Hand-over note, after the visit to the parcel start-up

They want to deliver small parcels in towns without a driver: a delivery drone, a docking station that it lands at and works from unattended, and a small wheeled rover that takes parcels on from the station to nearby doors. Three sets must be with pilot users within the year, then 50 sets a year. Their ceiling is €60,000 a set.

**Drone**
- Carries 4 kg, box included. Goods measure up to 240 x 270 x 110 mm.
- Flies 10 km loaded at 60 km/h, twice an hour.
- Weighs under 25 kg at take-off.
- Flies over streets, so one dead motor must not mean a fall onto people.
- In gusts, expect it to land up to 300 mm off its mark.
- Goes to the workshop in a small van with 1.1 m between the wheel arches.

**Station**
- Stands on public pavement in a bay of 3.5 x 2.1 m, with everything on the ground inside it.
- No higher than 3.2 m with the drone docked. No rotor may turn lower than 2.5 m above the pavement.
- The whole set stays under 900 kg, for the paving.
- One 230 V single-phase circuit, 13 A.
- Outdoors all year, with cloudbursts of 70 mm an hour.
- Keeps at least four parcels waiting.
- The public also collects parcels here, over a sill no higher than 1.2 m. No hand may reach moving machinery.

**Rover**
- Takes one 4 kg box at 4.5 km/h or better.
- The narrowest door on its routes is 800 mm.

They have no money for tooling that only pays back over thousands of sets, and they expect to change details after the pilot. Processes and suppliers are ours to choose.

The designer's answer:

## What the flight asks of the ground

I reckon with 8 kg of airframe, 4.5 kg of battery and 4 kg of load, so 16.5 kg at take-off. Each of six rotors then lifts 27 N. Over a 559 mm disc that takes 181 W ideally and about 325 W from the battery, or 1.95 kW in all. Ten minutes at 60 km/h use some 325 Wh.

Charging on the deck is the simple answer, but it fails. Even at 850 W, 325 Wh take 23 minutes. With ten minutes in the air that already exceeds the half hour. So the station swaps batteries. An 850 Wh cassette flies while three others stand on 400 W chargers. After losses the three put back over 1,000 Wh an hour, against the 650 Wh flown.

## Landing above people's heads

A pad at ground level puts the rotors 285 mm above it, among people. A hangar with opening leaves would shelter the drone, but needs two driven leaves over a 1.86 m aircraft. I land it on the station's roof instead. The deck lies at 2,500 mm and the propellers at 2,785 mm. The price is that the parked drone stands in the weather.

The deck is 3 mm aluminium on welded 50.8 mm steel tube, sunk behind a rim. Six scuppers, each 100 mm wide, pass 70 mm of rain an hour with the water under 2 mm deep at their sills. The coaming round the roof hatch is 5 mm high, and the feet are coned to ride over it.

## From a loose landing to a known place

Landing to a few millimetres in gusts cannot be relied on, so four bars push the drone to the middle. They allow 602 mm of error sideways and 395 mm fore and aft. One pair closes on the feet, the other on nose and tail. A right- and left-hand ball screw at each end keeps a pair symmetrical.

At 400 N amid the longer bar, 178 N m on a section modulus of 3,200 mm³ make 56 MPa. The steel tube, 38.1 x 25.4 x 3.2 mm, bows under 4 mm. Aluminium would bow about 11 mm. One end of each bar floats in a slot, because the sun and the welded frame alter the rails' gauge.

## Box and battery leave through the belly

The battery lies above the box, and both hang on pairs of sprung hooks. A servo that held the load could drop it when it failed. Here the servo only turns the hook. A pin in the hook's toe stands 2.5 mm into the load's ledge, and the station lifts the load 3.6 mm before a hook can open. While the load's weight rests on the hooks, a false command cannot release it.

The box is formed ASA with 3 degrees of draft, and leaves 270 x 302 mm at the floor and 126 mm of height. Box and lid weigh about 0.8 kg of the 4 kg.

## One lift for deck, shelves, public and rover

A fork on a turntable and lift serves five parcel shelves, four charging slots, the collection box behind the front hatch and the docked rover. Its top travels from 628 mm, just under the rover's box, to 2,685 mm, just past the raised battery.

It must reach 564 mm. A single slide would keep its rail sticking out about 450 mm, and the shelf arms begin 415 mm from the axis. A two-stage telescope closes to 350 mm and turns freely. Cones on the blade find their sockets from about 6 mm off.

Carriage, fork and battery weigh about 28 kg, or 280 N. The 400 W servo gives 700 N at the rack, and its 1.3 N m brake holds 13 N m / 15 mm = 870 N through the 10:1 gear. Turning a closed, loaded fork takes under 1 N m of the turntable's 7.

Rails screwed straight to a welded mast would follow its bow. They sit on an aluminium bed instead, with three seats milled in one set-up, and the bed is set plumb on epoxy.

## Six rotors on carbon spars

Four rotors cannot lose one and stay level. Six can still balance with one dead, with a parachute behind them. To hold its heading the drone must then idle the opposite rotor, so four carry about 40 N each. Hover needs about 0.7 N m a motor, against 1.0 rated and 1.5 peak, so full thrust is about twice the weight.

At peak, 57 N acts 442 mm outside the outer spar clamp. The 25 N m make 41 MPa in a 25 x 22 mm carbon tube. A 7075 aluminium plate below and a tray above clamp the six spars. The arms fold sideways about M5 screws once a lock pin is pulled, and with the propellers off the drone is just under 1 m across.

A carbon body needs moulds and hand lay-up. The price settles it: 1.4 mm ASA skins, vacuum formed, with sintered nylon arms and knuckles, while the spars carry the bending inboard of the folds.

## A rover that fits its doorway

The rover is 601 mm wide over its tyres. It backs up a ramp, then between guides inside the door that leave 3.5 mm a side, so the fork finds its box. On the 14 degree ramp a laden rover of 400 N asks about 110 N. Four wheels at 8 N m on a 125 mm radius give 256 N. At 110 rpm it drives 5.2 km/h.

A hinged station door would swing over the ramp, so the doorway has a roller shutter. Its curtain hangs 41 N on a 62 mm radius, which is about 2.5 N m against the motor's 20.

## Made without long-run tools

At 50 sets a year, the station is laser-cut and folded sheet over sawn tube, welded and powder coated. A moulded cabin would need large tools that freeze the shape. The 1.5 mm skin keeps the weight down. Large covers are vacuum formed, so they get draft, and their walls thin where the sheet is drawn deep. Small intricate parts are sintered nylon, which can change after the pilot. Shafts are turned. Profile rails, ball screws, drives, chargers, cameras and light curtains are bought.

## Power, cables and hands

Four chargers draw 7.2 A and the two power supplies 3.6 A, in all 10.8 A. The lift's cable hangs in a loop of 75 mm radius in a trough. The leads to the drone's speed controllers run inside the spars.

The fork enters the collection box only while the front hatch is shut. Light curtains at the hatch and the rover's door, a safety edge, the service door's switch and the stop button act through a safety relay on two contactors in series, which cut every station drive.

## Building and servicing

Plinth, frame and skin are welded and coated first. Shutter, racks, lift, hatches and wiring follow, then deck, bars and rim. The lift carriage comes out by the 860 x 1,740 mm rear door. The lift's long rails go in from above, before the deck closes the roof. On the drone, ten screws free the back shell.

## Check against the brief

- **4 kg load:** drives and spars suffice by calculation; printed fold lugs and latch brackets to be load tested.
- **Goods size:** met, 270 x 302 x 126 mm.
- **10 km at 60 km/h, twice an hour:** to be flight tested; the estimate uses 325 of 850 Wh.
- **Take-off under 25 kg:** 16.5 kg estimated, to be weighed. A parachute for 17 kg would leave 0.5 kg for growth, which is too thin over an estimate, so the canister is rated for 20 kg. It weighs 0.1 kg more, which is lost in the estimate's rounding. At 132 x 83 x 49 mm it clears the top cover by about 2 mm; that size is scaled up from a 17 kg canister, and its maker must confirm it. An opening shock of 10 g pulls 500 N on each of the four bridle clamps, about 50 MPa in its two M3 screws.
- **One dead motor:** to be tested. The four working rotors need 1.05 N m each, over the rated 1.0 but under the peak of 1.5. How long the motors bear that, and how the drone steers with no yaw in reserve, must be worked out before release. Both battery strings share one bus on one board; only the parachute, with its own cell, covers a fault there.
- **Landing error of 300 mm:** the bars' travel suffices, 395 mm in the tighter direction with the drone square to the deck; the slide over the hatch's coaming is to be tested.
- **Van:** met, under 1 m with the propellers off.
- **Bay:** met, about 3.15 x 1.81 m.
- **Height and rotors:** met, 2,858 mm with the drone aboard and propellers at 2,785 mm.
- **Set under 900 kg:** 770 kg estimated, to be weighed.
- **Supply:** 10.8 A for the station by calculation. Charging the rover unattended is missed: it is plugged in by hand, and the model has neither a charger for it nor spring contacts at the dock. Both must go in before release. A charger of 240 W would add about 1.2 A; the total is then 12.0 of the 13 A, to be measured with everything running. The 48 V supply's 15 A peak would lift it to 13.2 A, so the drives must be held to 10 A together. Still to be worked out are the charger's place and its fused outlet, and contacts that meet the rover within the guides' 3.5 mm a side, stay clear of its tailgate and are live only while it is docked.
- **Rain:** drainage suffices by calculation; seals to be tested. With a rover docked the need is missed: its nose stands about 180 mm out of the doorway and keeps the shutter open, so rain can blow in there. The doorway must get a porch that closes round the nose, which the model doesn't have. A curtain of hanging rubber strips won't do, because the rover stops just past it: the strips would stay draped over the rover and could trip the door's light curtain. Still to be worked out is a closure that lets the rover back in, seals round it once it stands, and keeps clear of the light curtain's beams and the shutter's slats. It is then to be tested in driven rain and with the rover's sensors.
- **Frost and heat:** not shown. Lithium cells must not be charged below 0 °C, and the model has no heater. The charging slots need one that fits what the supply has left; the temperature inside in summer sun is also to be calculated.
- **Four parcels:** met, five shelves.
- **Sill:** met, 1,080 mm.
- **Hands:** guards provided, to be tested. First the stopping time of lift and fork must be set against a hand's way past the light curtains.
- **Rover:** width met at 601 mm, speed at 5.2 km/h. The 14 degree ramp is steep, and its grip when wet is to be tested.
- **€60,000:** not costed. Sheet metal, formed skins, printed parts and standard drives serve it, but suppliers' quotes must confirm the sum before the three pilot sets are ordered.
- **Three sets within the year, then 50 a year:** no schedule yet; it must cover suppliers' lead times and the design work still open above.

design.py (build123d, millimetres) builds the pieces and their assembly, and ends with product, the parts list, where each made piece names the folder of its shop programs. Its other words: bodies: what moves as one, the first standing still; joins: how the copies of a body hold; joints: a tree, each at 0 in the pose drawn; stops: copies that meet at the end of a range; couples: gears, screws, belts and cables; springs: their two ends; cables: drawn only; order: each copy with the way it comes from, and how far; show: about six seconds of the product at work; carries: the load of its use; yearly: how many are made in a year; spec: the ratings, loads, sizes and flows of such a product; drives: what moves each axis; tools: tool points with their payload; balances: it walks, flies, swims or balances; harnesses: wires and cables with their ends, holds and runs, cut to length. Part 1 of 6:

FILE: design.py
"""Drone delivery system: a six-rotor cargo drone, its docking station and the station's rover."""

import math
from collections import defaultdict
from contextlib import contextmanager
from functools import cache

from build123d import *


# ======================================================================================================================
# Stock, materials and finishes
# ======================================================================================================================
SKIN, GAUGE_14, SHEET, GAUGE_10 = 1.52, 1.9, 3.04, 3.42  # sheet gauges 16, 14, 11 and 10
LIGHT_PLATE, PLATE, HEAVY_PLATE, SLAB = 4.76, 6.35, 9.53, 12.7
INCH, TUBE = 25.4, 50.8
CLEAR = {3: 3.4, 4: 4.5, 5: 5.5, 6: 6.6, 8: 9}  # ISO 273 medium
STEM_HOLE, STANDOFF_D = 22.5, 4.2  # IEC 60947-5-1 panel hole; hole of a self-clinching M3 standoff
PITCH = {3: 0.5, 4: 0.7, 5: 0.8, 6: 1, 8: 1.25, 12: 1.75, 16: 2, 20: 1.5, 22: 1}

STEEL, STAINLESS, ALU_SHEET, ALU, ALU_PROFILE = "mild steel S235", "stainless steel 303", "aluminium 5052-H32", "aluminium 6061-T6", "aluminium 6063-T6"
WHITE, GREY, DARK, ORANGE = "#ececee paint", "#94979b paint", "#3b3b3d paint", "#e07a0c paint"
BLACK, RUBBER = "#1c1c1e plastic", "black rubber"

CUT, KEEP = Mode.SUBTRACT, Mode.INTERSECT
AXES = {"x": Vector(1, 0, 0), "y": Vector(0, 1, 0), "z": Vector(0, 0, 1)}
SIDES = (1, -1)
CENTRE = ((0, 0),)
HALF_TURNS = (Rot(0, 0, 0), Rot(0, 0, 180))


# ======================================================================================================================
# Sketches and features. A sketch across "z" is drawn in (x, y), across "x" in (y, z), across "y" in (x, z).
# ======================================================================================================================
def polar(radius, angle):
    return radius * math.cos(math.radians(angle)), radius * math.sin(math.radians(angle))


def ring_of(count, radius, start=0):
    return [polar(radius, start + 360 * k / count) for k in range(count)]


def corners(u, v, about=(0, 0)):
    return [(about[0] + a * u, about[1] + b * v) for a in SIDES for b in SIDES]


def both_sides(half):
    """A symmetric outline from its right half."""
    return [*half, *((-p[0], *p[1:]) for p in reversed(half))]


def outline(points):
    """A closed sketch through (u, v) corners; (u, v, r) is a rounded one."""
    spots, edges, ends = [Vector(*p[:2]) for p in points], [], []
    for k, (point, spot) in enumerate(zip(points, spots)):
        back, on = (spots[k - 1] - spot).normalized(), (spots[(k + 1) % len(spots)] - spot).normalized()
        radius, half = point[2] if len(point) > 2 else 0, math.radians(back.get_angle(on)) / 2
        ends.append([spot + way * (radius / math.tan(half)) for way in (back, on)])
        if radius:
            crown = spot + (back + on).normalized() * (radius / math.sin(half) - radius)
            edges.append(Edge.make_three_point_arc(ends[k][0], crown, ends[k][1]))
    edges += [Edge.make_line(ends[k - 1][1], end[0]) for k, end in enumerate(ends) if (ends[k - 1][1] - end[0]).length > 1e-5]
    return Face(Wire.combine(edges, 1e-4)[0])


def rect(u0, u1, v0, v1, r=0):
    return outline([(u0, v0, r), (u1, v0, r), (u1, v1, r), (u0, v1, r)])


def polygon_corners(sides, across_flats, start=0):
    return ring_of(sides, across_flats / 2 / math.cos(math.pi / sides), start + 180 / sides)


def polygon(sides, across_flats, start=0):
    return outline(polygon_corners(sides, across_flats, start))


def bend_radius(t):
    return math.ceil(2.6 * t) / 2


def folded(path, t):
    """The section of a sheet that is bent along a path, with the metal to the path's left."""
    spots = [Vector(*p) for p in path]
    ways = [(b - a).normalized() for a, b in zip(spots, spots[1:])]
    near, far = [], []
    for spot, a, b in zip(spots, [ways[0], *ways], [*ways, ways[-1]]):
        turn, r = a.cross(b).Z, bend_radius(t)
        radii = (0, 0) if abs(turn) < 1e-9 else (r + t, r) if turn > 0 else (r, r + t)
        other = spot + AXES["z"].cross(a + b) * (t / (1 + a.dot(b)))
        near.append((spot.X, spot.Y, radii[0]))
        far.append((other.X, other.Y, radii[1]))
    return outline(near + far[::-1])


def across(axis, level=0):
    return {"x": Plane.YZ.offset(level), "y": Plane.XZ.offset(-level), "z": Plane.XY.offset(level)}[axis]


def spot_on(axis, level, point):
    return across(axis, level).from_local_coords(point)


def pad(sketch, start, end, axis="z", mode=Mode.ADD, frame=Location()):
    """Extrudes a sketch from start to end along an axis."""
    extrude(frame * (across(axis, start) * sketch), amount=end - start, dir=along(frame, *AXES[axis]), mode=mode)


def block(x0, x1, y0, y1, z0, z1, r=0, mode=Mode.ADD, frame=Location()):
    pad(rect(x0, x1, y0, y1, r), z0, z1, mode=mode, frame=frame)


def boss(d, start, end, points=CENTRE, axis="z", mode=Mode.ADD, frame=Location()):
    discs = [frame * (across(axis, start) * (Pos(*p) * Face(Wire.make_circle(d / 2)))) for p in points]
    extrude(discs, amount=end - start, dir=along(frame, *AXES[axis]), mode=mode)


def holes(d, start, end, points=CENTRE, axis="z", frame=Location()):
    boss(d, start, end, points, axis, CUT, frame)


def turned(profile, mode=Mode.ADD, frame=Location()):
    """Revolves a (radius, z) profile about the frame's z axis."""
    revolve(frame * (Plane.XZ * outline(profile)), Axis.Z.located(frame), mode=mode)


def countersinks(d, top, points):
    for point in points:
        turned([(0, 0), (1.12 * d, 0), (0, -1.12 * d)], CUT, Pos(*point, top))
    holes(CLEAR[d], top - 20, top, points)


def box_tube(length, wall, w=TUBE, h=TUBE):
    """A hollow section along x, about its own middle."""
    pad(rect(-w / 2, w / 2, -h / 2, h / 2, 1.5 * wall), -length / 2, length / 2, "x")
    pad(rect(wall - w / 2, w / 2 - wall, wall - h / 2, h / 2 - wall, 0.5 * wall), -length / 2, length / 2, "x", CUT)


def even(rows, count):
    """Rows at even steps on smooth curves that pass through the given rows and never overshoot them."""
    steps = [math.hypot(b[0] - a[0], max(abs(v - u) for u, v in zip(a[1:], b[1:]))) for a, b in zip(rows, rows[1:])]
    rates = [[(v - u) / h for u, v in zip(a, b)] for a, b, h in zip(rows, rows[1:], steps)]
    slopes = [rates[0], *([2 * p * q / (p + q) if p * q > 0 else 0 for p, q in zip(a, b)] for a, b in zip(rates, rates[1:])), rates[-1]]
    out = []
    for i in range(count):
        s, k = i * sum(steps) / (count - 1), 0
        while k < len(steps) - 1 and s > steps[k]:
            s, k = s - steps[k], k + 1
        t, h = s / steps[k], steps[k]
        out.append([(1 + 2 * t) * (1 - t) ** 2 * a + t * (1 - t) ** 2 * h * p + t * t * (3 - 2 * t) * b + t * t * (t - 1) * h * q
                    for a, b, p, q in zip(rows[k], rows[k + 1], slopes[k], slopes[k + 1])])
    return out


def section_wire(points, closed=True):
    curve = Edge.make_spline(points, periodic=closed, parameters=list(range(len(points) + closed)))
    return Wire([curve] if closed else [curve, Edge.make_line(points[-1], points[0])])


def sculpted(sections, axis, wall=0, closed=True):
    """A loft through sections that run anticlockwise about an axis; with a wall, the room inside it. Open sections end on a level face."""
    wires, last = [], len(sections[0]) - 1
    for i, section in enumerate(sections):
        points = []
        for j, point in enumerate(section):
            before, after = (j - 1, (j + 1) % len(section)) if closed else (max(j - 1, 0), min(j + 1, last))
            out = (section[after] - section[before]).cross(sections[min(i + 1, len(sections) - 1)][j] - sections[max(i - 1, 0)][j]).normalized()
            way = out - AXES[axis] * out.dot(AXES[axis]) if i in (0, len(sections) - 1) else out
            if not closed and j in (0, last):
                way = Vector(way.X, way.Y, 0)
            points.append(point - way * (wall / way.dot(out)))
        wires.append(section_wire(points, closed))
    return Solid.make_loft(wires)


# ======================================================================================================================
# The parts list and the fitting sheet
# ======================================================================================================================
PIECES, PLACES, BODIES = {}, defaultdict(list), defaultdict(list, station=[])
JOINS, JOINTS, COUPLES, DRIVES, STOPS, SPRINGS, ORDER = [], [], [], [], [], [], []
bench = {"steps": ORDER, "body": "station"}


def made(name, material, finish, **more):
    def listed(make):
        PIECES[name] = {"folder": make.__name__.removeprefix("make_"), "material": material, "finish": finish, **more}
        return make
    return listed


def bought(name, sold_as, grams, finish, material, **more):
    def listed(make):
        PIECES[name] = {"bought": sold_as, "grams": grams, "finish": finish, "material": material, **more}
        return make
    return listed


def threads(d, start, end, points=CENTRE, axis="z", male=False):
    return [{"male": male, "d": d, "pitch": PITCH[d], "from": spot_on(axis, start, p), "to": spot_on(axis, end, p)} for p in points]


def at(frame, x=0, y=0, z=0):
    return (frame * Pos(x, y, z)).position


def along(frame, x=0, y=0, z=0):
    return at(frame, x, y, z) - frame.position


def frame_at(origin, x_dir, z_dir):
    return Plane(origin, x_dir, z_dir).location


def seats(frame, facing, level, points):
    """Places on a face of a frame that looks along "+z", "-x" and so on."""
    way = AXES[facing[1]] * (1 if facing[0] == "+" else -1)
    return [frame * Plane(spot_on(facing[1], level, p), across(facing[1]).x_dir, way).location for p in points]


def place_of(copy):
    piece, _, number = copy.rpartition("-")
    return PLACES[piece][int(number) - 1]


def lay(piece, place, body=None, **joins):
    """Lists one copy with its body and its joins."""
    PLACES[piece].append(place)
    copy = f"{piece}-{len(PLACES[piece])}"
    BODIES[body or bench["body"]].append(copy)
    for kind, others in joins.items():
        JOINS.extend([copy, other, kind] for other in ([others] if isinstance(others, str) else others))
    return copy


def step(fitted, *moves):
    """One step of the order; the moves lead from the place outward."""
    moves = [Vector(move) for move in moves]
    way = {"path": moves} if len(moves) > 1 else {"from": moves[0].normalized(), "travel": moves[0].length} if moves else {}
    bench["steps"].append({"put": list(fitted), **way})
    return fitted


def put(piece, place, *moves, body=None, **joins):
    return step([lay(piece, place, body, **joins)], *moves)[0]


@contextmanager
def group(name, *moves):
    """A sub-assembly that is built aside and then fitted."""
    outer, bench["steps"] = bench["steps"], []
    yield
    outer.append({"group": name, "steps": bench["steps"]})
    bench["steps"] = outer
    step([f"@{name}"], *moves)


@contextmanager
def moving(body):
    outer, bench["body"] = bench["body"], body
    yield
    bench["body"] = outer


def joint(name, kind, on, frame, axis, travel=None, **more):
    """A joint that moves the body of the same name."""
    JOINTS.append({"name": name, "type": kind, "on": on, "moves": name, "at": at(frame), "axis": along(frame, *axis), **({"range": travel} if travel else {}), **more})


def geared(follows, driver, ratio, *between):
    COUPLES.append({"follows": follows, "drive": driver, "ratio": ratio, "between": between, "unit": True})


def drive(name, motor, rated, peak, speed, **more):
    DRIVES.append({"joint": name, "by": motor, "rated": rated, "peak": peak, "speed": speed, **more})


def copies(piece, shape):
    return [place * shape for place in PLACES[piece]]


# ======================================================================================================================
# Standard parts
# ======================================================================================================================
STANDARDS = {"Cap screw": "ISO4762 M", "Button screw": "ISO7380 M", "Countersunk screw": "ISO10642 M", "Set screw": "ISO4026 M", "Tapping screw": "TAPPING "}
CAP_HEADS = {3: (5.5, 2.5), 4: (7, 3), 5: (8.5, 4), 6: (10, 5), 8: (13, 6)}  # head, key
NUTS = {4: (7, 3.2), 5: (8, 4.7), 6: (10, 5.2), 8: (13, 6.8), 12: (18, 10.8), 16: (24, 14.8)}  # across flats, height


def make_screw(kind, d, length):
    with BuildPart() as part:
        if kind == "Tapping screw":
            turned([(0, -length), (0.1 * d, -length), (d / 2, 0.8 * d - length), (d / 2, 0), (0.95 * d, 0), (0.95 * d, 0.48 * d), (0.63 * d, 0.83 * d), (0, 0.83 * d)])
            block(-0.4 * d, 0.4 * d, -0.1 * d, 0.1 * d, 0.4 * d, d, mode=CUT)
            block(-0.1 * d, 0.1 * d, -0.4 * d, 0.4 * d, 0.4 * d, d, mode=CUT)
        else:
            cap, key = CAP_HEADS[d]
            head = {"Cap screw": [(d / 2, 0), (cap / 2, 0), (cap / 2, 0.9 * d), (0.45 * cap, d)],
                    "Button screw": [(d / 2, 0), (0.95 * d, 0), (0.95 * d, 0.1 * d), (0.4 * d, 0.55 * d)],
                    "Countersunk screw": [(d / 2, -0.62 * d), (1.12 * d, 0)], "Set screw": [(d / 2, 0)]}[kind]
            top = head[-1][1]
            turned([(0, -length), (0.38 * d, -length), (d / 2, 0.12 * d - length), *head, (0, top)])
            pad(polygon(6, key if kind == "Cap screw" else 0.55 * d), top - 0.45 * d, top, mode=CUT)
    return part.part


def make_nut(d):
    with BuildPart() as part:
        pad(polygon(6, NUTS[d][0], 30), 0, NUTS[d][1])
        holes(d, 0, NUTS[d][1])
    return part.part


def make_dowel(d, length):
    with BuildPart() as part:
        turned([(0, 0), (0.4 * d, 0), (d / 2, 0.1 * d), (d / 2, length - 0.1 * d), (0.4 * d, length), (0, length)])
    return part.part


def screws(kind, d, length, places, body=None, then=()):
    """A machine screw that has no lock nut is set with medium thread lock."""
    sold_as = f"{STANDARDS[kind]}{d}x{length}"
    name = f"{kind} {sold_as.split()[1]}"
    PIECES[name] = {"bought": sold_as, "finish": "stainless steel"}
    return step([lay(name, place, body) for place in places], along(places[0], z=length + 2), *then)


def nuts(d, places, travel=15, then=()):
    PIECES[f"Nut M{d}"] = {"bought": f"ISO4032 M{d}", "finish": "stainless steel"}
    return step([lay(f"Nut M{d}", place) for place in places], along(places[0], z=travel), *then)


def dowel(d, length, place, move, body=None, **joins):
    PIECES[f"Dowel {d}x{length}"] = {"bought": f"ISO2338 {d}x{length}", "finish": "stainless steel"}
    return put(f"Dowel {d}x{length}", place, move, body=body, **joins)


# ======================================================================================================================
# Station: plinth, frame and skin. The cabin is welded in a fixture, dressed flush and then powder coated.
# ======================================================================================================================
FOOT_H, FLOOR, WAIST, NECK, EAVE = 105, 295, 1283, 2235, 2286  # heights over the ground
FASCIA_LOW, FASCIA_HIGH, ROOF_TOP = 2389, 2520, 2620
HALF_PLINTH, HALF_FLOOR, HALF_WAIST, HALF_NECK, HALF_DEEP = 845, 900, 1100, 823, 785
ROOF_X, ROOF_Y, ROOF_MID, RIM_INSET = 1010, 890, -105, 45  # half sizes, the y of the roof's middle, the chamfer
RIM_SIDE, RIM_FRONT, RIM_REAR = 870, 700, 770  # the rim's inner edges from the roof's middle
DECK = 2500  # the landing deck lies sunk behind the rim
LIFT_Y = 0  # the axis of the lift and of the landed drone's bay, on the middle line of ramp and lane
PLINTH_H, PLINTH_FLANGE, WALL_TOP = FLOOR - FOOT_H, 60, EAVE + 9
FOOT_X, FOOT_Y = 812, 752
PAN_TOP = FOOT_H + GAUGE_10 + SKIN
POST_X, POST_Y, DOOR_POST_X, LOCK_POST_X = 790, HALF_DEEP - SKIN - TUBE / 2, 460, -480
JOIST_Z = DECK - SHEET - TUBE / 2
HEAD_Z = JOIST_Z - TUBE
POST_TOP = HEAD_Z - TUBE / 2
HATCH_JOIST, LINTEL_LOW, FRONT_RAILS = 340, 1365, (1000, 1780)
MAST_Y = LIFT_Y + HATCH_JOIST
THIN_WALL, THICK_WALL, VENT_D = 2, 3.2, 3.5  # of the frame's tubes
FRONT_SEAM = [(HALF_WAIST, 0), (HALF_WAIST, 815), (800, 815), (420, 1050)]  # two sheets, butt welded behind the chevron
HATCH_X, HATCH_LOW, HATCH_HIGH = 243, 1080, 1362
HATCH_Z = (HATCH_LOW + HATCH_HIGH) / 2
SCANNER_Z, SCANNER_X, SCANNER_H = 1600, 44, 38
CHEVRON = [(396, 1027), (908, 695), (916, 746), (130, 1664)]
DOOR_Y, DOOR_H = 440, 830  # the rover's door, along the leaning wall
LEAN = math.degrees(math.atan2(HALF_WAIST - HALF_FLOOR, WAIST - FLOOR - SKIN))
TUMBLE = math.degrees(math.atan2(HALF_WAIST - HALF_NECK, NECK - WAIST))
LOWER_FACE = Pos(HALF_FLOOR - SKIN, 0, FLOOR + SKIN) * Rot(0, LEAN, 0) * Pos(SKIN, 0, 0)  # the right side's outer faces: x out, z up the wall
UPPER_FACE = Pos(HALF_WAIST - SKIN, 0, WAIST) * Rot(0, -TUMBLE, 0) * Pos(SKIN, 0, 0)
SIGN_Y, SIGN_LOW, SIGN_HIGH, SIGN_LAP, STUD_BASE = 720, 113, 910, 35, 1
SIGN_STUDS = [(y, z) for y in (-700, 0, 700) for z in (SIGN_LOW + 18, SIGN_HIGH - 18)]
AMBER_Z, AMBER_LEAD = 870, -180
SERVICE_X, SERVICE_LOW, SERVICE_HIGH, SERVICE_LAP = 430, 380, 2120, 12  # the rear door
HINGE_ZS, HINGE_X, HINGE_LEAF, LOCK_AT = (700, 1800), 446, 18, (-400, 1250)
FAN_AT, FAN_HOLES = (630, 2120), corners(52.5, 52.5)  # 120 mm fan
SOFFIT = Pos(0, -HALF_DEEP, EAVE) * Rot(-math.degrees(math.atan2(FASCIA_LOW - EAVE, ROOF_Y - ROOF_MID - SKIN - HALF_DEEP)), 0, 0)  # its upper face
STRIP_Y, DOME_AT, DOME_SCREWS = -163, (-713, -128), [(38, 0), (-38, 0)]
WALL_DOME_Z, WALL_DOME_SCREWS = 2257, [(30, -12), (-30, -12)]
ANTENNA_AT = [(side * 675, -747) for side in SIDES]
GLAND_AT, STOP_AT, DRAIN_AT = (600, 660), (580, 1500), (572, LIFT_Y - 280)
SCUPPER_XS = (250, 560, 860)
SWITCH_AT, SWITCH_HOLES = (-410, 1600), [(0, 25), (0, -25)]  # inside the doorway
LANE_TOP = FLOOR + SHEET
RAMP_PIVOT, RAMP_L, RAMP_Y, RAMP_DROP = (-890, 322), 1200, 357, 27
RAMP_SLOPE = math.degrees(math.asin(RAMP_PIVOT[1] / math.hypot(RAMP_L, RAMP_DROP)) - math.atan2(RAMP_DROP, RAMP_L))
CHEEK_Y, CHEEK_SCREW_Y, CHEEK_FOOT_XS = 470, 497, (-772, -752)

# Centring gear, in the frame of each pair of bars (x along the travel). The x bars close on the feet, the y bars on tail and nose
BAR_PAD = 8
CENTRING = {"x": {"turn": 0, "gauge": 825, "parks": (821, 821), "stroke": 602}, "y": {"turn": 90, "gauge": 925, "parks": (754, 627), "stroke": 395}}
RAIL_L, RAIL_MID = 700, {"x": 515, "y": 455}
RAIL_HOLES = (-330, -210, -90, 90, 210, 330)  # HGR20: of its holes at 60 mm pitch only those with screws are drawn
INNER_SUPPORT, SUPPORT_AT, SUPPORT_HOLES = 94, 366, [(0, 13), (0, -13)]
BRACKET_HOLES = [(68, 18), (68, -18)]
PILLAR_AT = (130, 32)  # along the travel, and inside the rail
DECK_SCREWS = [(x, LIFT_Y + side * HATCH_JOIST) for x in (30, 450) for side in SIDES]
OPENING_X, OPENING_Y, OPENING_R, COAMING_W, COAMING_H = 165, 182, 20, 19, 5


def centring_frame(axis):
    return Pos(0, ROOF_MID, DECK) * Rot(0, 0, CENTRING[axis]["turn"])


def beam_holes(axis):
    """The screws of one edge of the deck, from the middle of the beam under it."""
    rails = [(side * (RAIL_MID[axis] + x), 0) for side in SIDES for x in RAIL_HOLES]
    return rails + [(side * x, y) for side in SIDES for x in (INNER_SUPPORT, RAIL_MID[axis] + SUPPORT_AT) for _, y in SUPPORT_HOLES] + BRACKET_HOLES


def pillar_places():
    return [centring_frame(axis) * turn * Pos(PILLAR_AT[0], PILLAR_AT[1] - size["gauge"], 0) for axis, size in CENTRING.items() for turn in HALF_TURNS]


def plinth_channel():
    return folded([(PLINTH_FLANGE, PLINTH_H), (0, PLINTH_H), (0, 0), (PLINTH_FLANGE, 0)], GAUGE_10)


@made("Plinth beam", STEEL, DARK)
def make_plinth_beam():
    with BuildPart() as part:
        pad(plinth_channel(), -HALF_PLINTH, HALF_PLINTH, "x")
        holes(18, 0, GAUGE_10, [(side * FOOT_X, HALF_DEEP - FOOT_Y) for side in SIDES])
    return part.part


@made("Plinth side", STEEL, DARK)
def make_plinth_side():
    flanged, tongue = HALF_DEEP - PLINTH_FLANGE, HALF_DEEP - GAUGE_10
    with BuildPart() as part:
        pad(plinth_channel(), -flanged, flanged, "x")
        block(-tongue, tongue, 0, GAUGE_10, 10, PLINTH_H - 10)
    return part.part


@made("Plinth cover", STEEL, DARK)
def make_plinth_cover():
    with BuildPart() as part:
        block(-450, 450, 0, 120, 0, SKIN, 3)
    return part.part


@made("Base pan", STEEL, DARK)
def make_base_pan():
    with BuildPart() as part:
        block(0, HALF_PLINTH - 9, 9 - HALF_DEEP, HALF_DEEP - 9, -SKIN / 2, SKIN / 2)
        holes(18, -SKIN, SKIN, [(FOOT_X, side * FOOT_Y) for side in SIDES])
        holes(20.4, -SKIN, SKIN, [GLAND_AT])
        holes(24, -SKIN, SKIN, [DRAIN_AT])
        holes(CLEAR[8], -SKIN, SKIN, [BUFFER_AT, (400, -500)])  # buffer and drain
    return part.part


@made("Foot plate", STEEL, DARK)
def make_foot_plate():
    with BuildPart() as part:
        block(-23, 23, -23, 23, 0, SLAB, 4)
        holes(16, 0, SLAB)
    return part.part


@bought("Levelling foot", "levelling foot M16 x 110, 82 mm bell base", 620, "stainless steel", "stainless steel 304", threads=threads(16, 50, 150, male=True))
def make_levelling_foot():
    with BuildPart() as part:
        turned([(0, 0), (41, 0), (41, 8), (35, 42, 22), (8, 47), (8, 150), (0, 150)])
    return part.part


@made("Lug plate", STEEL, DARK)
def make_lug_plate():
    with BuildPart() as part:
        pad(outline([(0, -30), (112, -30, 8), (112, 30, 8), (0, 30)]), -HEAVY_PLATE, 0)
    return part.part


@made("Lug gusset", STEEL, DARK)
def make_lug_gusset():
    with BuildPart() as part:
        pad(outline([(0, 0), (108, 0), (108, -20), (38, -20, 24), (22, -160), (0, -160)]), -HEAVY_PLATE / 2, HEAVY_PLATE / 2, "y")
    return part.part


def frame_tube(length, wall=THIN_WALL, taps=None):
    """A sawn frame member with a vent hole, and tapped holes {size: points} in its upper wall."""
    with BuildPart() as part:
        box_tube(length, wall)
        holes(VENT_D, -TUBE / 2, 0, [(length / 2 - 200, 0)])
        for d, points in (taps or {}).items():
            holes(d, 0, TUBE / 2, points)
    return part.part


@made("Post", STEEL, WHITE)
def make_post():
    return frame_tube(POST_TOP - FLOOR)


@made("Short post", STEEL, WHITE)
def make_short_post():
    return frame_tube(POST_TOP - LINTEL_LOW - TUBE)


@made("Cross rail", STEEL, WHITE)
def make_cross_rail():
    return frame_tube(2 * POST_X - TUBE)


@made("Lintel", STEEL, WHITE)
def make_lintel():
    return frame_tube(2 * POST_Y - TUBE, THICK_WALL, {5: [(side * CHEEK_SCREW_Y, 0) for side in SIDES]})


@made("Head rail", STEEL, WHITE)
def make_head_rail():
    return frame_tube(2 * (ROOF_Y - SKIN) - 30)


@made("Mast sill", STEEL, DARK)
def make_mast_sill():
    return frame_tube(2 * (HALF_PLINTH - 9), THICK_WALL)


@made("Hatch joist", STEEL, WHITE)
def make_hatch_joist():
    return frame_tube(2 * CENTRING["y"]["gauge"] - TUBE, THICK_WALL, {3: [(side * x, 0) for side in SIDES for x, _ in DECK_SCREWS[::2]]})


@made("Edge joist", STEEL, WHITE)
def make_edge_joist():
    return frame_tube(2 * CENTRING["y"]["gauge"] - TUBE, THICK_WALL, {5: beam_holes("x")})


@made("Edge beam", STEEL, WHITE)
def make_edge_beam():
    return frame_tube(2 * CENTRING["x"]["gauge"] + TUBE, THICK_WALL, {5: beam_holes("y")})


WALL_EDGE = [(HALF_FLOOR, FLOOR), (HALF_WAIST, WAIST), (HALF_NECK, NECK)]
REVEAL_R = bend_radius(SKIN) + SKIN


def hatch_opening():
    return rect(-HATCH_X, HATCH_X, HATCH_LOW, HATCH_HIGH, 2)


def scanner_opening():
    return rect(-SCANNER_X, SCANNER_X, SCANNER_Z - SCANNER_H, SCANNER_Z + SCANNER_H, 8)


@made("Front wall", STEEL, WHITE)
def make_front_wall():
    with BuildPart() as part:
        pad(outline(both_sides([*WALL_EDGE, (HALF_NECK, WALL_TOP)])), 0, SKIN, "y")
        pad(outline(both_sides(FRONT_SEAM)), 0, SKIN, "y", CUT)
        pad(hatch_opening(), 0, SKIN, "y", CUT)
        pad(scanner_opening(), 0, SKIN, "y", CUT)
        holes(CLEAR[4], 0, SKIN, [(x, WALL_DOME_Z + z) for x, z in WALL_DOME_SCREWS], "y")
        holes(22, 0, SKIN, [(0, WALL_DOME_Z - 20)], "y")
    return part.part


@made("Front apron", STEEL, WHITE)
def make_front_apron():
    with BuildPart() as part:
        pad(outline(both_sides(WALL_EDGE)), 0, SKIN, "y")
        pad(outline(both_sides(FRONT_SEAM)), 0, SKIN, "y", KEEP)
    return part.part


def hinge_holes(side):
    return [(HINGE_X + side * HINGE_LEAF, z + dz) for z in HINGE_ZS for dz in (-20, 20)]


def rear_wall(hinged):
    """Half of the rear wall, which also closes the roof."""
    with BuildPart() as part:
        pad(outline([(0, FLOOR), *WALL_EDGE, (HALF_NECK, EAVE - 2), (ROOF_X, FASCIA_LOW - 1), (ROOF_X, FASCIA_HIGH), (0, FASCIA_HIGH)]), -SKIN / 2, SKIN / 2, "y")
        pad(rect(-SERVICE_X, SERVICE_X, SERVICE_LOW, SERVICE_HIGH, 10), -SKIN, SKIN, "y", CUT)
        for x in SCUPPER_XS:
            pad(rect(x, x + 100, DECK - 1, DECK + 11, 3), -SKIN, SKIN, "y", CUT)
        for z in range(-42, 43, 12):
            pad(rect(-42, 42, z - 3.5, z + 3.5, 3), -SKIN, SKIN, "y", CUT, Pos(FAN_AT[0], 0, FAN_AT[1]))
        holes(CLEAR[4], -SKIN, SKIN, FAN_HOLES, "y", Pos(FAN_AT[0], 0, FAN_AT[1]))
        if hinged:
            holes(7, -SKIN, SKIN, hinge_holes(1), "y")
        else:
            holes(STEM_HOLE, -SKIN, SKIN, [STOP_AT], "y")
    return part.part


@made("Rear hinge wall", STEEL, WHITE)
def make_rear_hinge_wall():
    return rear_wall(True)


@made("Rear lock wall", STEEL, WHITE)
def make_rear_lock_wall():
    return rear_wall(False)


@made("Hinge post", STEEL, WHITE)
def make_hinge_post():
    return frame_tube(POST_TOP - FLOOR, THICK_WALL, {5: [(z - (POST_TOP + FLOOR) / 2, x - DOOR_POST_X) for x, z in hinge_holes(1)]})


def lower_side_section():
    return folded([(HALF_WAIST - SKIN, WAIST), (HALF_FLOOR - SKIN, FLOOR + SKIN), (HALF_PLINTH - 20, FLOOR + SKIN)], SKIN)


@made("Lower side wall", STEEL, WHITE)
def make_lower_side_wall():
    with BuildPart() as part:
        pad(lower_side_section(), SKIN - HALF_DEEP, HALF_DEEP - SKIN, "y")
    return part.part


@made("Shutter wall", STEEL, WHITE)
def make_shutter_wall():
    with BuildPart() as part:
        pad(lower_side_section(), SKIN - HALF_DEEP, HALF_DEEP - SKIN, "y")
        pad(rect(-DOOR_Y, DOOR_Y, -60, DOOR_H, REVEAL_R), -120, 10, "x", CUT, LOWER_FACE)
        holes(10, -10, 10, [(AMBER_LEAD, AMBER_Z)], "x", LOWER_FACE)
    return part.part


@made("Shutter reveal", STEEL, WHITE)
def make_shutter_reveal():
    with BuildPart() as part:
        pad(folded([(DOOR_Y, 4), (DOOR_Y, DOOR_H), (-DOOR_Y, DOOR_H), (-DOOR_Y, 4)], SKIN), -34, 0, "x")
    return part.part


@made("Upper side wall", STEEL, WHITE)
def make_upper_side_wall():
    with BuildPart() as part:
        pad(folded([(HALF_NECK - SKIN, WALL_TOP), (HALF_NECK - SKIN, NECK), (HALF_WAIST - SKIN, WAIST)], SKIN), SKIN - HALF_DEEP, HALF_DEEP - SKIN, "y")
        pad(rect(SIGN_LAP - SIGN_Y, SIGN_Y - SIGN_LAP, SIGN_LOW + SIGN_LAP, SIGN_HIGH - SIGN_LAP, 15), -10, 10, "x", CUT, UPPER_FACE)
        holes(8, -10, 10, SIGN_STUDS, "x", UPPER_FACE)
    return part.part


@made("Sign panel", STEEL, "#fafafc paint")
def make_sign_panel():
    with BuildPart() as part:
        pad(rect(-SIGN_Y, SIGN_Y, SIGN_LOW, SIGN_HIGH, 3), 0, SKIN, "x")
    return part.part


def gasket(outer, width, start, end, axis):
    """A frame of sealing strip at its free thickness, drawn into what squeezes it."""
    u0, u1, v0, v1, r = outer
    with BuildPart() as part:
        pad(rect(*outer), start, end, axis)
        pad(rect(u0 + width, u1 - width, v0 + width, v1 - width, max(r - width, 0)), start, end, axis, CUT)
    return part.part


GASKET_T = 1.5  # squeezed down to the studs' plates


@bought("Sign gasket", "self-adhesive EPDM foam strip 6 x 1.5", 8, RUBBER, "foam")
def make_sign_gasket():
    return gasket((-SIGN_Y, SIGN_Y, SIGN_LOW, SIGN_HIGH, 3), 6, -GASKET_T, 0, "x")


@bought("Earth stud", "earth stud M6 x 10 on a 23 mm weld plate, capped while the cabin is coated", 5, "steel", STEEL, threads=threads(6, STUD_BASE, 10, male=True))
@bought("Weld stud", "stud M6 x 10 on a 23 mm weld plate", 5, "steel", STEEL, threads=threads(6, STUD_BASE, 10, male=True))
def make_weld_stud():
    with BuildPart() as part:
        turned([(0, 0), (11.5, 0), (11.5, STUD_BASE), (3, STUD_BASE), (3, 10), (0, 10)])
    return part.part


@made("Hatch reveal", STEEL, DARK)
def make_hatch_reveal():
    """Half of the lining between the front wall and the hatch plate."""
    half = HATCH_HIGH - HATCH_Z
    with BuildPart() as part:
        pad(folded([(-HATCH_X, 0), (-HATCH_X, half), (HATCH_X, half), (HATCH_X, 0)], SKIN), 0, TUBE, "y")
    return part.part


@made("Chevron", ALU_SHEET, ORANGE)
def make_chevron():
    with BuildPart() as part:
        pad(outline(both_sides(CHEVRON)), -SHEET, 0, "y")
        pad(hatch_opening(), -SHEET, 0, "y", CUT)
        pad(scanner_opening(), -SHEET, 0, "y", CUT)
    return part.part


def faceted(path, spans, t, axis):
    """A sheet bent along a path, whose ends run from span to span; its edges stand square to the sheet, as the laser leaves them."""
    spots, plane, r = [Vector(*p) for p in path], across(axis), bend_radius(t)
    ways = [(b - a).normalized() for a, b in zip(spots, spots[1:])]
    backs = [0, *(r * math.tan(math.radians(a.get_angle(b)) / 2) for a, b in zip(ways, ways[1:])), 0]
    for k, way in enumerate(ways):
        first, last, left = spots[k] + way * backs[k], spots[k + 1] - way * backs[k + 1], AXES["z"].cross(way)
        rim = [plane.from_local_coords(p) + AXES[axis] * s for p, s in ((first, spans[k][0]), (first, spans[k][1]), (last, spans[k + 1][1]), (last, spans[k + 1][0]))]
        extrude(Face(Wire.make_polygon(rim)), amount=t, dir=plane.from_local_coords(left))
        if backs[k + 1]:
            centre, next_left = last - left * r, AXES["z"].cross(ways[k + 1])
            inner, outer = ([centre + n * radius for n in (left, (left + next_left) / (1 + left.dot(next_left)), next_left)] for radius in (r, r + t))
            pad(outline([(p.X, p.Y, radius) for p, radius in zip(inner + outer[::-1], (0, r, 0, 0, r + t, 0))]), *spans[k + 1], axis)


@made("Scanner hood", ALU_SHEET, ORANGE)
def make_scanner_hood():
    (x0, z0), (x1, z1) = CHEVRON[-2:]
    top, low = (x1 - 2, z1 - 3), (x1 - 2 + 80 * (x0 - x1) / (z1 - z0), z1 - 83)
    with BuildPart() as part:
        faceted(both_sides([low, top])[::-1], [(-8, 0), (-55, 0), (-55, 0), (-8, 0)], GAUGE_14, "y")
    return part.part


@made("Instruction plate", "stainless steel 304", "stainless steel")
def make_instruction_plate():
    with BuildPart() as part:
        pad(outline(both_sides([(HATCH_X, 1426, 2), (152, 1537, 2)])), -SKIN, 0, "y")
    return part.part


def eave_path(half, wall):
    return [(half - SKIN, FASCIA_HIGH), (half - SKIN, FASCIA_LOW), (wall, EAVE)]


def rim_path(half, inner):
    return [(inner, ROOF_TOP - SKIN), (half - SKIN - RIM_INSET, ROOF_TOP - SKIN), (half - SKIN, FASCIA_HIGH + 0.5)]


def mitres(path):
    """How far a neighbour reaches at each corner of this path: it stops short at the bend."""
    return [u - relief for (u, _), relief in zip(path, (0, 1.3, 0))]


SIDE_EAVE, FRONT_EAVE = eave_path(ROOF_X, HALF_NECK), eave_path(ROOF_Y - ROOF_MID, HALF_DEEP)


@made("Side eave", STEEL, WHITE)
def make_side_eave():
    with BuildPart() as part:
        faceted(SIDE_EAVE, [(-u, HALF_DEEP - SKIN) for u in mitres(FRONT_EAVE)], SKIN, "y")
    return part.part


@made("Ramp side eave", STEEL, WHITE)
def make_ramp_side_eave():
    with BuildPart() as part:
        faceted([(-x, z) for x, z in SIDE_EAVE[::-1]], [(-u, HALF_DEEP - SKIN) for u in mitres(FRONT_EAVE)[::-1]], SKIN, "y")
    return part.part


@made("Front eave", STEEL, WHITE)
def make_front_eave():
    soffit = Rot(0, 0, 180) * SOFFIT
    with BuildPart() as part:
        faceted(FRONT_EAVE, [(-u, u) for u in mitres(SIDE_EAVE)], SKIN, "x")
        holes(22, -5, 5, [DOME_AT, (500, STRIP_Y)], frame=soffit)
        holes(4, -5, 5, DOME_SCREWS, frame=soffit * Pos(*DOME_AT))
        holes(CLEAR[5], -5, 5, [(x, STRIP_Y) for x in STRIP_SCREWS], frame=soffit)  # wide, for the length of the LED bar
    return part.part


def rim_piece(half, inner, gauge, spans, antennas=()):
    with BuildPart() as part:
        faceted(rim_path(half, inner), spans, SKIN, "x")
        holes(7, ROOF_TOP - 5, ROOF_TOP, [(-PILLAR_AT[0], gauge - PILLAR_AT[1])])
        for x, y in antennas:
            holes(12.5, ROOF_TOP - 5, ROOF_TOP, [(x, -y)])
    return part.part


def end_rim(inner, antennas=()):
    return rim_piece(ROOF_Y, inner, CENTRING["x"]["gauge"], [(-u, u) for u in mitres(rim_path(ROOF_X, RIM_SIDE))], antennas)


def side_rim(first, second):
    return rim_piece(ROOF_X, RIM_SIDE, CENTRING["y"]["gauge"], [(-a, b) for a, b in zip(mitres(rim_path(ROOF_Y, first)), mitres(rim_path(ROOF_Y, second)))])


@made("Front rim", STEEL, WHITE)
def make_front_rim():
    return end_rim(RIM_FRONT, ANTENNA_AT)


@made("Rear rim", STEEL, WHITE)
def make_rear_rim():
    return end_rim(RIM_REAR)


@made("Left rim", STEEL, WHITE)
def make_left_rim():
    return side_rim(RIM_FRONT, RIM_REAR)


@made("Right rim", STEEL, WHITE)
def make_right_rim():
    return side_rim(RIM_REAR, RIM_FRONT)


PILLAR_D, PILLAR_H = 12.7, ROOF_TOP - SKIN - DECK


@made("Rim pillar", ALU, "aluminium")
def make_rim_pillar():
    with BuildPart() as part:
        boss(PILLAR_D, 0, PILLAR_H)
        for end, way in ((0, 1), (PILLAR_H, -1)):
            holes(5, end, end + way * 12)
            holes(4.2, end, end + way * 15)
    return part.part


def deck_half(side):
    taps = [at(centring_frame(axis) * turn, x, y - size["gauge"]) for axis, size in CENTRING.items() for turn in HALF_TURNS for x, y in beam_holes(axis)]
    with BuildPart() as part:
        block(0, side * (ROOF_X - 4), ROOF_MID - ROOF_Y + 4, ROOF_MID + ROOF_Y - 4, -SHEET, 0)
        block(-OPENING_X, OPENING_X, LIFT_Y - OPENING_Y, LIFT_Y + OPENING_Y, -SHEET, 0, OPENING_R, CUT)
        holes(7, -SHEET, 0, [(p.X, p.Y) for p in taps if p.X * side > 0])
        holes(CLEAR[5], -SHEET, 0, [(p.position.X, p.position.Y) for p in pillar_places() if p.position.X * side > 0])
        holes(24, -SHEET, 0, [p for p in DECK_PORTS if p[0] * side > 0])
        countersinks(3, 0, [(side * x, y) for x, y in DECK_SCREWS])
    return part.part


DECK_PORTS = [(-150, -972), (150, 762), (972, -255), (-972, 45), (675, -972), (-675, -972)]  # cable ways under the rim


@made("Right deck", ALU_SHEET, "#b4b6ba paint")
def make_right_deck():
    return deck_half(1)


@made("Left deck", ALU_SHEET, "#b4b6ba paint")
def make_left_deck():
    return deck_half(-1)


@made("Hatch coaming", "PA12", GREY)
def make_hatch_coaming():
    """Half of the ridge that keeps the deck's rain out of the roof hatch; the drone's coned feet ride over it."""
    def rim(out, z):
        return Pos(0, 0, z) * rect(-OPENING_X - out, OPENING_X + out, -OPENING_Y - out, OPENING_Y + out, OPENING_R + out)

    with BuildPart() as part:
        loft([rim(COAMING_W, 0), rim(COAMING_W, 1), rim(COAMING_W / 2 + 1, COAMING_H)], ruled=True)
        loft([rim(0, 0), rim(0, 1), rim(COAMING_W / 2 - 1, COAMING_H)], ruled=True, mode=CUT)
        split(bisect_by=Plane.XZ)
    return part.part


@bought("Deck edge seal", "self-adhesive EPDM foam strip 10 x 3.5", 50, RUBBER, "foam")
def make_deck_edge_seal():
    x, y = ROOF_X - SKIN, ROOF_Y - SKIN
    return gasket((-x, x, ROOF_MID - y, ROOF_MID + y, 0), 3.5, -11, -1, "z")


def seam_tape(side):
    with BuildPart() as part:
        block(-20, 20, LIFT_Y + side * (OPENING_Y + COAMING_W), ROOF_MID + side * (ROOF_Y - 4), 0, 0.6)
    return part.part


@bought("Front seam tape", "aluminium-faced butyl tape 40 x 0.6", 25, "#b4b6ba plastic", "rubber")
def make_front_seam_tape():
    return seam_tape(-1)


@bought("Rear seam tape", "aluminium-faced butyl tape 40 x 0.6", 23, "#b4b6ba plastic", "rubber")
def make_rear_seam_tape():
    return seam_tape(1)


@bought("Deck grommet", "membrane grommet for a 24 mm hole, cables 2 to 8 mm", 3, RUBBER, "rubber EPDM")
def make_deck_grommet():
    with BuildPart() as part:
        turned([(4, -SHEET - 2), (12, -SHEET - 2), (13, -SHEET), (12, -SHEET), (12, 0), (14.5, 0), (13, 2), (4, 2)])  # drawn with its membrane pierced wide
    return part.part


@made("Rover lane", STEEL, "#58585a paint")
def make_rover_lane():
    with BuildPart() as part:
        pad(folded([(-240, PAN_TOP), (-240, LANE_TOP), (RAMP_PIVOT[0] - 12, LANE_TOP)], SHEET), -520, 520, "y")
        for side in SIDES:
            block(-HALF_WAIST, 23 - HALF_PLINTH, side * (DOOR_Y - 4), side * 600, FLOOR, LANE_TOP, 3, CUT)
        block(-250, -230, MAST_Y - 28, MAST_Y + 28, 0, PAN_TOP + TUBE + 3, mode=CUT)
        holes(5, FLOOR, LANE_TOP, [(x, side * CHEEK_SCREW_Y) for x in CHEEK_FOOT_XS for side in SIDES])
        holes(5, FLOOR, LANE_TOP, [(x, LIFT_Y + side * y) for x, y in DOCK_SCREWS for side in SIDES])
    return part.part


CHOCK_X, DOCK_HALF, DOCK_H, DOCK_EYE = -423, 304, 60, [(258, 0)]  # the rover's cradle then stands 540 from the lift's axis
DOCK_TAB = 30
DOCK_SCREWS = [(x, DOCK_HALF + LIGHT_PLATE + DOCK_TAB / 2) for x in (-635, -545, -455)]


@made("Dock tab", STEEL, "#58585a paint")
def make_dock_tab():
    with BuildPart() as part:
        block(-DOCK_TAB / 2, DOCK_TAB / 2, -DOCK_TAB / 2, DOCK_TAB / 2, 0, LIGHT_PLATE, 3)
        holes(6.5, 0, LIGHT_PLATE)
    return part.part


@made("Dock guide", STEEL, "#58585a paint")
def make_dock_guide():
    """Leads a rear wheel in to 3 mm, and ends in its chock."""
    with BuildPart() as part:
        pad(folded([(-845, DOCK_HALF + 46), (-660, DOCK_HALF), (CHOCK_X, DOCK_HALF), (CHOCK_X, 215)], LIGHT_PLATE), -DOCK_H / 2, DOCK_H / 2)
        holes(STEM_HOLE, CHOCK_X, CHOCK_X + LIGHT_PLATE, DOCK_EYE, "x")
    return part.part


@bought("Range sensor", "laser distance switch 24 V, 10 to 300 mm, M22 stem", 45, BLACK, "PBT-GF30", threads=threads(22, 0, -14, male=True))
def make_range_sensor():
    with BuildPart() as part:
        turned([(0, -28), (10, -28), (10, -14), (11, -14), (11, 0), (13.5, 0), (13, 3), (0, 3)])
    return part.part


@made("Ramp lug", STEEL, "#58585a paint")
def make_ramp_lug():
    foot = LANE_TOP - RAMP_PIVOT[1]
    with BuildPart() as part:
        pad(outline([(-12, foot), (26, foot), (12, 13, 8), (-12, 13, 8)]), -PLATE / 2, PLATE / 2, "y")
        holes(8, -PLATE, PLATE, axis="y")
    return part.part


@made("Ramp", STEEL, "#58585a paint")
def make_ramp():
    edge, low = 23, bend_radius(SHEET) + SHEET + 2 - RAMP_DROP
    with BuildPart() as part:
        pad(folded([(-RAMP_Y, edge), (-RAMP_Y, -RAMP_DROP), (RAMP_Y, -RAMP_DROP), (RAMP_Y, edge)], SHEET), -RAMP_L, -22, "x")
        for side in SIDES:
            pad(outline([(-22, low), (21, low, 20), (21, edge, 20), (-22, edge)]), side * (RAMP_Y - SHEET), side * RAMP_Y, "y")
        fillet(part.edges().filter_by(Axis.Y).group_by(Axis.X)[0].group_by(Axis.Z)[-1], 35)
        holes(CLEAR[8], -RAMP_Y, RAMP_Y, axis="y")
    return part.part


@made("Service door", ALU_SHEET, WHITE)
def make_service_door():
    half = SERVICE_X + SERVICE_LAP
    with BuildPart() as part:
        pad(folded([(-half, 22), (-half, 0), (half, 0)], SHEET), SERVICE_LOW - SERVICE_LAP, SERVICE_HIGH + SERVICE_LAP)
        holes(5, 0, SHEET, hinge_holes(-1), "y")
        holes(22.2, 0, SHEET, [LOCK_AT], "y")
        holes(4, 0, SHEET, SWITCH_HOLES, "y", Pos(SWITCH_AT[0], 0, SWITCH_AT[1]))
    return part.part


DOOR_GAP, HINGE_PIN = 3, 11  # the squeezed seal and the hinge pin, from the rear wall
HINGE, CAM_LOCK = "screw-on cabinet hinge 60 x 56", "quarter-turn cam lock, 22 mm"


LIP_FOOT, LIP_ROOT, LIP_REACH, LIP_BITE = 1, 2, 6, 0.4
LIP_SEAL = "self-adhesive EPDM lip seal {} x 5.5 FREE, 0.7 mm lip, 4 N/m at a 3 mm gap"


def lip_seal(outer, width, axis):
    """A frame of weatherstrip. Its lip leans outward, and is drawn bent down by the shut door."""
    def rim(inset, level):
        return across(axis, level) * rect(u0 + inset, u1 - inset, v0 + inset, v1 - inset, r - inset)

    u0, u1, v0, v1, r = outer
    foot = gasket(outer, width, 0, LIP_FOOT, axis)
    with BuildPart() as part:
        for root, mode in ((width - LIP_ROOT, Mode.ADD), (width, CUT)):
            loft([rim(root, LIP_FOOT), rim(root - LIP_REACH, DOOR_GAP + LIP_BITE)], ruled=True, mode=mode)
        add(foot)
    return part.part


@bought("Door seal", LIP_SEAL.format(10), 90, RUBBER, "rubber EPDM")
def make_door_seal():
    return lip_seal((-SERVICE_X - 10, SERVICE_X + 10, SERVICE_LOW - 10, SERVICE_HIGH + 10, 20), 10, "y")


@bought("Hinge wall leaf", HINGE, 60, BLACK, "zinc")
def make_hinge_wall_leaf():
    with BuildPart() as part:
        block(0, 28, -HINGE_PIN, 4 - HINGE_PIN, -30, 30)
        block(0, 4, -HINGE_PIN, 0, -30, -0.1)
        boss(9, -30, -0.1)
        boss(5, -1, 25)
        holes(CLEAR[5], -HINGE_PIN, 0, [(HINGE_LEAF, -20), (HINGE_LEAF, 20)], "y")
    return part.part


@bought("Hinge door leaf", HINGE, 50, BLACK, "zinc")
def make_hinge_door_leaf():
    face = DOOR_GAP + SHEET - HINGE_PIN
    with BuildPart() as part:
        block(-28, -7, face, face + 4, -30, 30)
        block(-8, 0, face, face + 4, 0, 30)
        boss(9, 0, 30)
        holes(5.1, 0, 26)
        holes(CLEAR[5], face, 0, [(-HINGE_LEAF, -20), (-HINGE_LEAF, 20)], "y")
    return part.part


@bought("Lock barrel", CAM_LOCK, 50, "chrome", "zinc", threads=threads(22, 0, -12, male=True))
def make_lock_barrel():
    with BuildPart() as part:
        turned([(6, -12), (11, -12), (11, 0), (14, 0), (13, 4), (6, 4)])
    return part.part


@bought("Lock cam", CAM_LOCK, 35, "zinc steel", STEEL)
def make_lock_cam():
    grip = -(SHEET + DOOR_GAP + SKIN)
    with BuildPart() as part:
        boss(11.9, -16, 4)
        block(-42, 0, -8, 8, -16, -12.5)
        pad(outline(both_sides([(11, -16), (11, grip - 2.5), (4, grip)])), -42, -22, "x")  # its ramps draw the door onto the seal
        block(-1, 1, -4, 4, 0, 4, mode=CUT)
    return part.part


@bought("Ring nut M22", "ring nut M22 x 1", 6, "nickel", "brass C360", threads=threads(22, 0, 4))
def make_ring_nut():
    with BuildPart() as part:
        pad(polygon(6, 27), 0, 4)
        holes(22, 0, 4)
    return part.part


@bought("Cable gland", "cable gland M20 x 1.5", 12, "grey plastic", "PA6", threads=threads(20, 0, -9, male=True))
def make_cable_gland():
    with BuildPart() as part:
        turned([(5, -9), (10, -9), (10, 0), (12, 0), (12, 22), (8, 27), (5, 27)])
        pad(polygon(6, 25), 0, 5)
        holes(10, 0, 5)
    return part.part


@bought("Gland nut", "lock nut M20 x 1.5", 3, "grey plastic", "PA6", threads=threads(20, 0, 5))
def make_gland_nut():
    with BuildPart() as part:
        pad(polygon(6, 27), 0, 5)
        holes(20, 0, 5)
    return part.part


@bought("Filter fan", "filter fan 120 mm, 24 V 5 W", 260, BLACK, "PBT-GF30", threads=threads(4, 0, 10, FAN_HOLES))
def make_filter_fan():
    with BuildPart() as part:
        block(-60, 60, -60, 60, 0, 38, 6)
        holes(114, 0, 38)
        boss(46, 4, 38)
        for angle in (45, 135):
            block(-60, 60, -3, 3, 34, 38, frame=Rot(0, 0, angle))
        holes(4, 0, 10, FAN_HOLES)
    return part.part


STRIP_SCREWS = (-530, 0, 530)

@bought("Light strip", "LED bar 1130 x 32, 24 V 14 W, IP65", 380, "#ffffff plastic", "PC", threads=threads(4, 0, -6, [(x, 0) for x in STRIP_SCREWS]))
def make_light_strip():
    with BuildPart() as part:
        block(-565, 565, -16, 16, -7, 0, 3)
        holes(4, -6, 0, [(x, 0) for x in STRIP_SCREWS])
        sockets("Light strip")
    return part.part


@bought("Door lamp", "self-adhesive amber LED bar 430 x 12, 24 V 3 W, with its solder tags in a rubber bush", 40, "#f0a030 plastic", "PC")
def make_door_lamp():
    with BuildPart() as part:
        pad(rect(-215, 215, -6, 6, 2), 0, 3, "x")
        boss(9.8, -3, 0, [(AMBER_LEAD, 0)], "x")
    return part.part


DOME_FRAME = SOFFIT * Pos(*DOME_AT, -SKIN)
COLLAR_H, EAVE_DOME_SCREWS = 30, [(15, -26), (-15, -26)]


@made("Camera collar", "PA12", WHITE)
def make_camera_collar():
    slope = Rot(*DOME_FRAME.orientation)
    with BuildPart() as part:
        turned([(11, -COLLAR_H), (53, -COLLAR_H), (53, 40), (50, 40), (50, 3 - COLLAR_H), (11, 3 - COLLAR_H)])
        for x, _ in DOME_SCREWS:
            block(x - 6, x + 6, -12, 6, 1 - COLLAR_H, 20, 3)
        block(-80, 80, -90, 90, 0, 90, mode=CUT, frame=slope)
        holes(2.8, -14, 0, DOME_SCREWS, frame=slope)
        holes(CLEAR[4], -COLLAR_H, 3 - COLLAR_H, EAVE_DOME_SCREWS)
    return part.part


@bought("Eave camera", "dome camera 96 mm, PoE 4 W", 320, BLACK, "PC", threads=threads(4, 0, -8, EAVE_DOME_SCREWS))
def make_eave_camera():
    with BuildPart() as part:
        turned([(0, 0), (47, 0), (47, -43, 42), (0, -43)])
        holes(4, -8, 0, EAVE_DOME_SCREWS)
        sockets("Eave camera")
    return part.part


@bought("Wall camera", "wall-mounted panoramic dome camera 120 mm, PoE 5 W", 380, "#2e2e30 plastic", "PC", threads=threads(4, 0, -8, WALL_DOME_SCREWS, "y"))
def make_wall_camera():
    with BuildPart() as part:
        turned([(0, 20), (60, 20), (60, -58, 57), (0, -58)], frame=Pos(0, -10, 0))
        block(-70, 70, 0, 70, -70, 30, mode=CUT)
        holes(4, -8, 0, WALL_DOME_SCREWS, "y")
        sockets("Wall camera")
    return part.part


SCANNER_STUDS = [(side * 63, 0) for side in SIDES]


@bought("Scanner gasket", "self-adhesive EPDM foam strip 6 x 1.5", 1, RUBBER, "foam")
def make_scanner_gasket():
    return gasket((-SCANNER_X - 6, SCANNER_X + 6, -SCANNER_H - 6, SCANNER_H + 6, 14), 6, -GASKET_T, 0, "y")


@bought("Code scanner", "QR code scanner module with window, USB 5 V 2 W", 190, "#f6f3ee plastic", "PC")
def make_code_scanner():
    with BuildPart() as part:
        pad(rect(0.5 - SCANNER_X, SCANNER_X - 0.5, 0.5 - SCANNER_H, SCANNER_H - 0.5, 8), -7, 34, "y")
        pad(rect(-73, 73, -46, 46, 6), 0, 3, "y")
        holes(8, 0, 3, SCANNER_STUDS, "y")
    return part.part


@bought("Roof antenna", "low-profile GNSS and 4G antenna, M12 stud", 240, "#dcdcde plastic", "ASA", threads=threads(12, 0, -16, male=True))
def make_roof_antenna():
    with BuildPart() as part:
        block(-58, 58, -32, 32, 0, 44, 8)
        block(-24, 24, -24, 24, 44, 52, 8)
        boss(12, -16, 0)
    return part.part


def upright(x, y, low=FLOOR):
    """The place of a post; its tapped wall looks to the rear."""
    return frame_at((x, y, (low + POST_TOP) / 2), (0, 0, 1), (0, 1, 0))


UP, DOWN, FRONT, REAR = (0, 0, 300), (0, 0, -100), (0, -300, 0), (0, 300, 0)
QUARTER = Rot(0, 0, 90)


def weld_plinth():
    rear = put("Plinth beam", Rot(0, 0, 180) * Pos(0, -HALF_DEEP, FOOT_H))
    pans = [put("Base pan", Pos(0, 0, PAN_TOP - SKIN / 2) * Rot(0, angle, 0), FRONT, weld=rear) for angle in (0, 180)]
    front = put("Plinth beam", Pos(0, -HALF_DEEP, FOOT_H), FRONT, weld=pans)
    sill = put("Mast sill", Pos(0, MAST_Y, PAN_TOP + TUBE / 2) * Rot(90, 0, 0), UP, weld=pans)
    for side in SIDES:
        put("Buffer bracket", Pos(side * BUFFER_AT[0], SILL_FACE, PAN_TOP) * HALF_TURNS[1], UP, weld=sill)
    for turn in HALF_TURNS:
        out = along(turn, x=300)
        side = put("Plinth side", turn * Pos(HALF_PLINTH, 0, FOOT_H) * QUARTER, out, weld=[front, rear])
        for end in SIDES:
            lug = turn * Pos(HALF_PLINTH, end * (HALF_DEEP - 34), FLOOR - 5)
            gusset = put("Lug gusset", lug * Pos(0, 0, -HEAVY_PLATE), out, weld=side)
            put("Lug plate", lug, out, weld=[side, gusset])
    for x, y in corners(FOOT_X, FOOT_Y):
        put("Foot plate", Pos(x, y, FOOT_H - SLAB), DOWN, weld=rear if y > 0 else front)
    put("Plinth cover", Pos(-150, -HALF_DEEP, FOOT_H + 10) * Rot(90, 0, 0), FRONT, weld=front)
    lane = put("Rover lane", Location(), UP, weld=["Plinth side-2", pans[1]])
    for side in SIDES:
        put("Ramp lug", Pos(RAMP_PIVOT[0], side * (RAMP_Y - SHEET - PLATE / 2 - 0.2), RAMP_PIVOT[1]), UP, weld=lane)
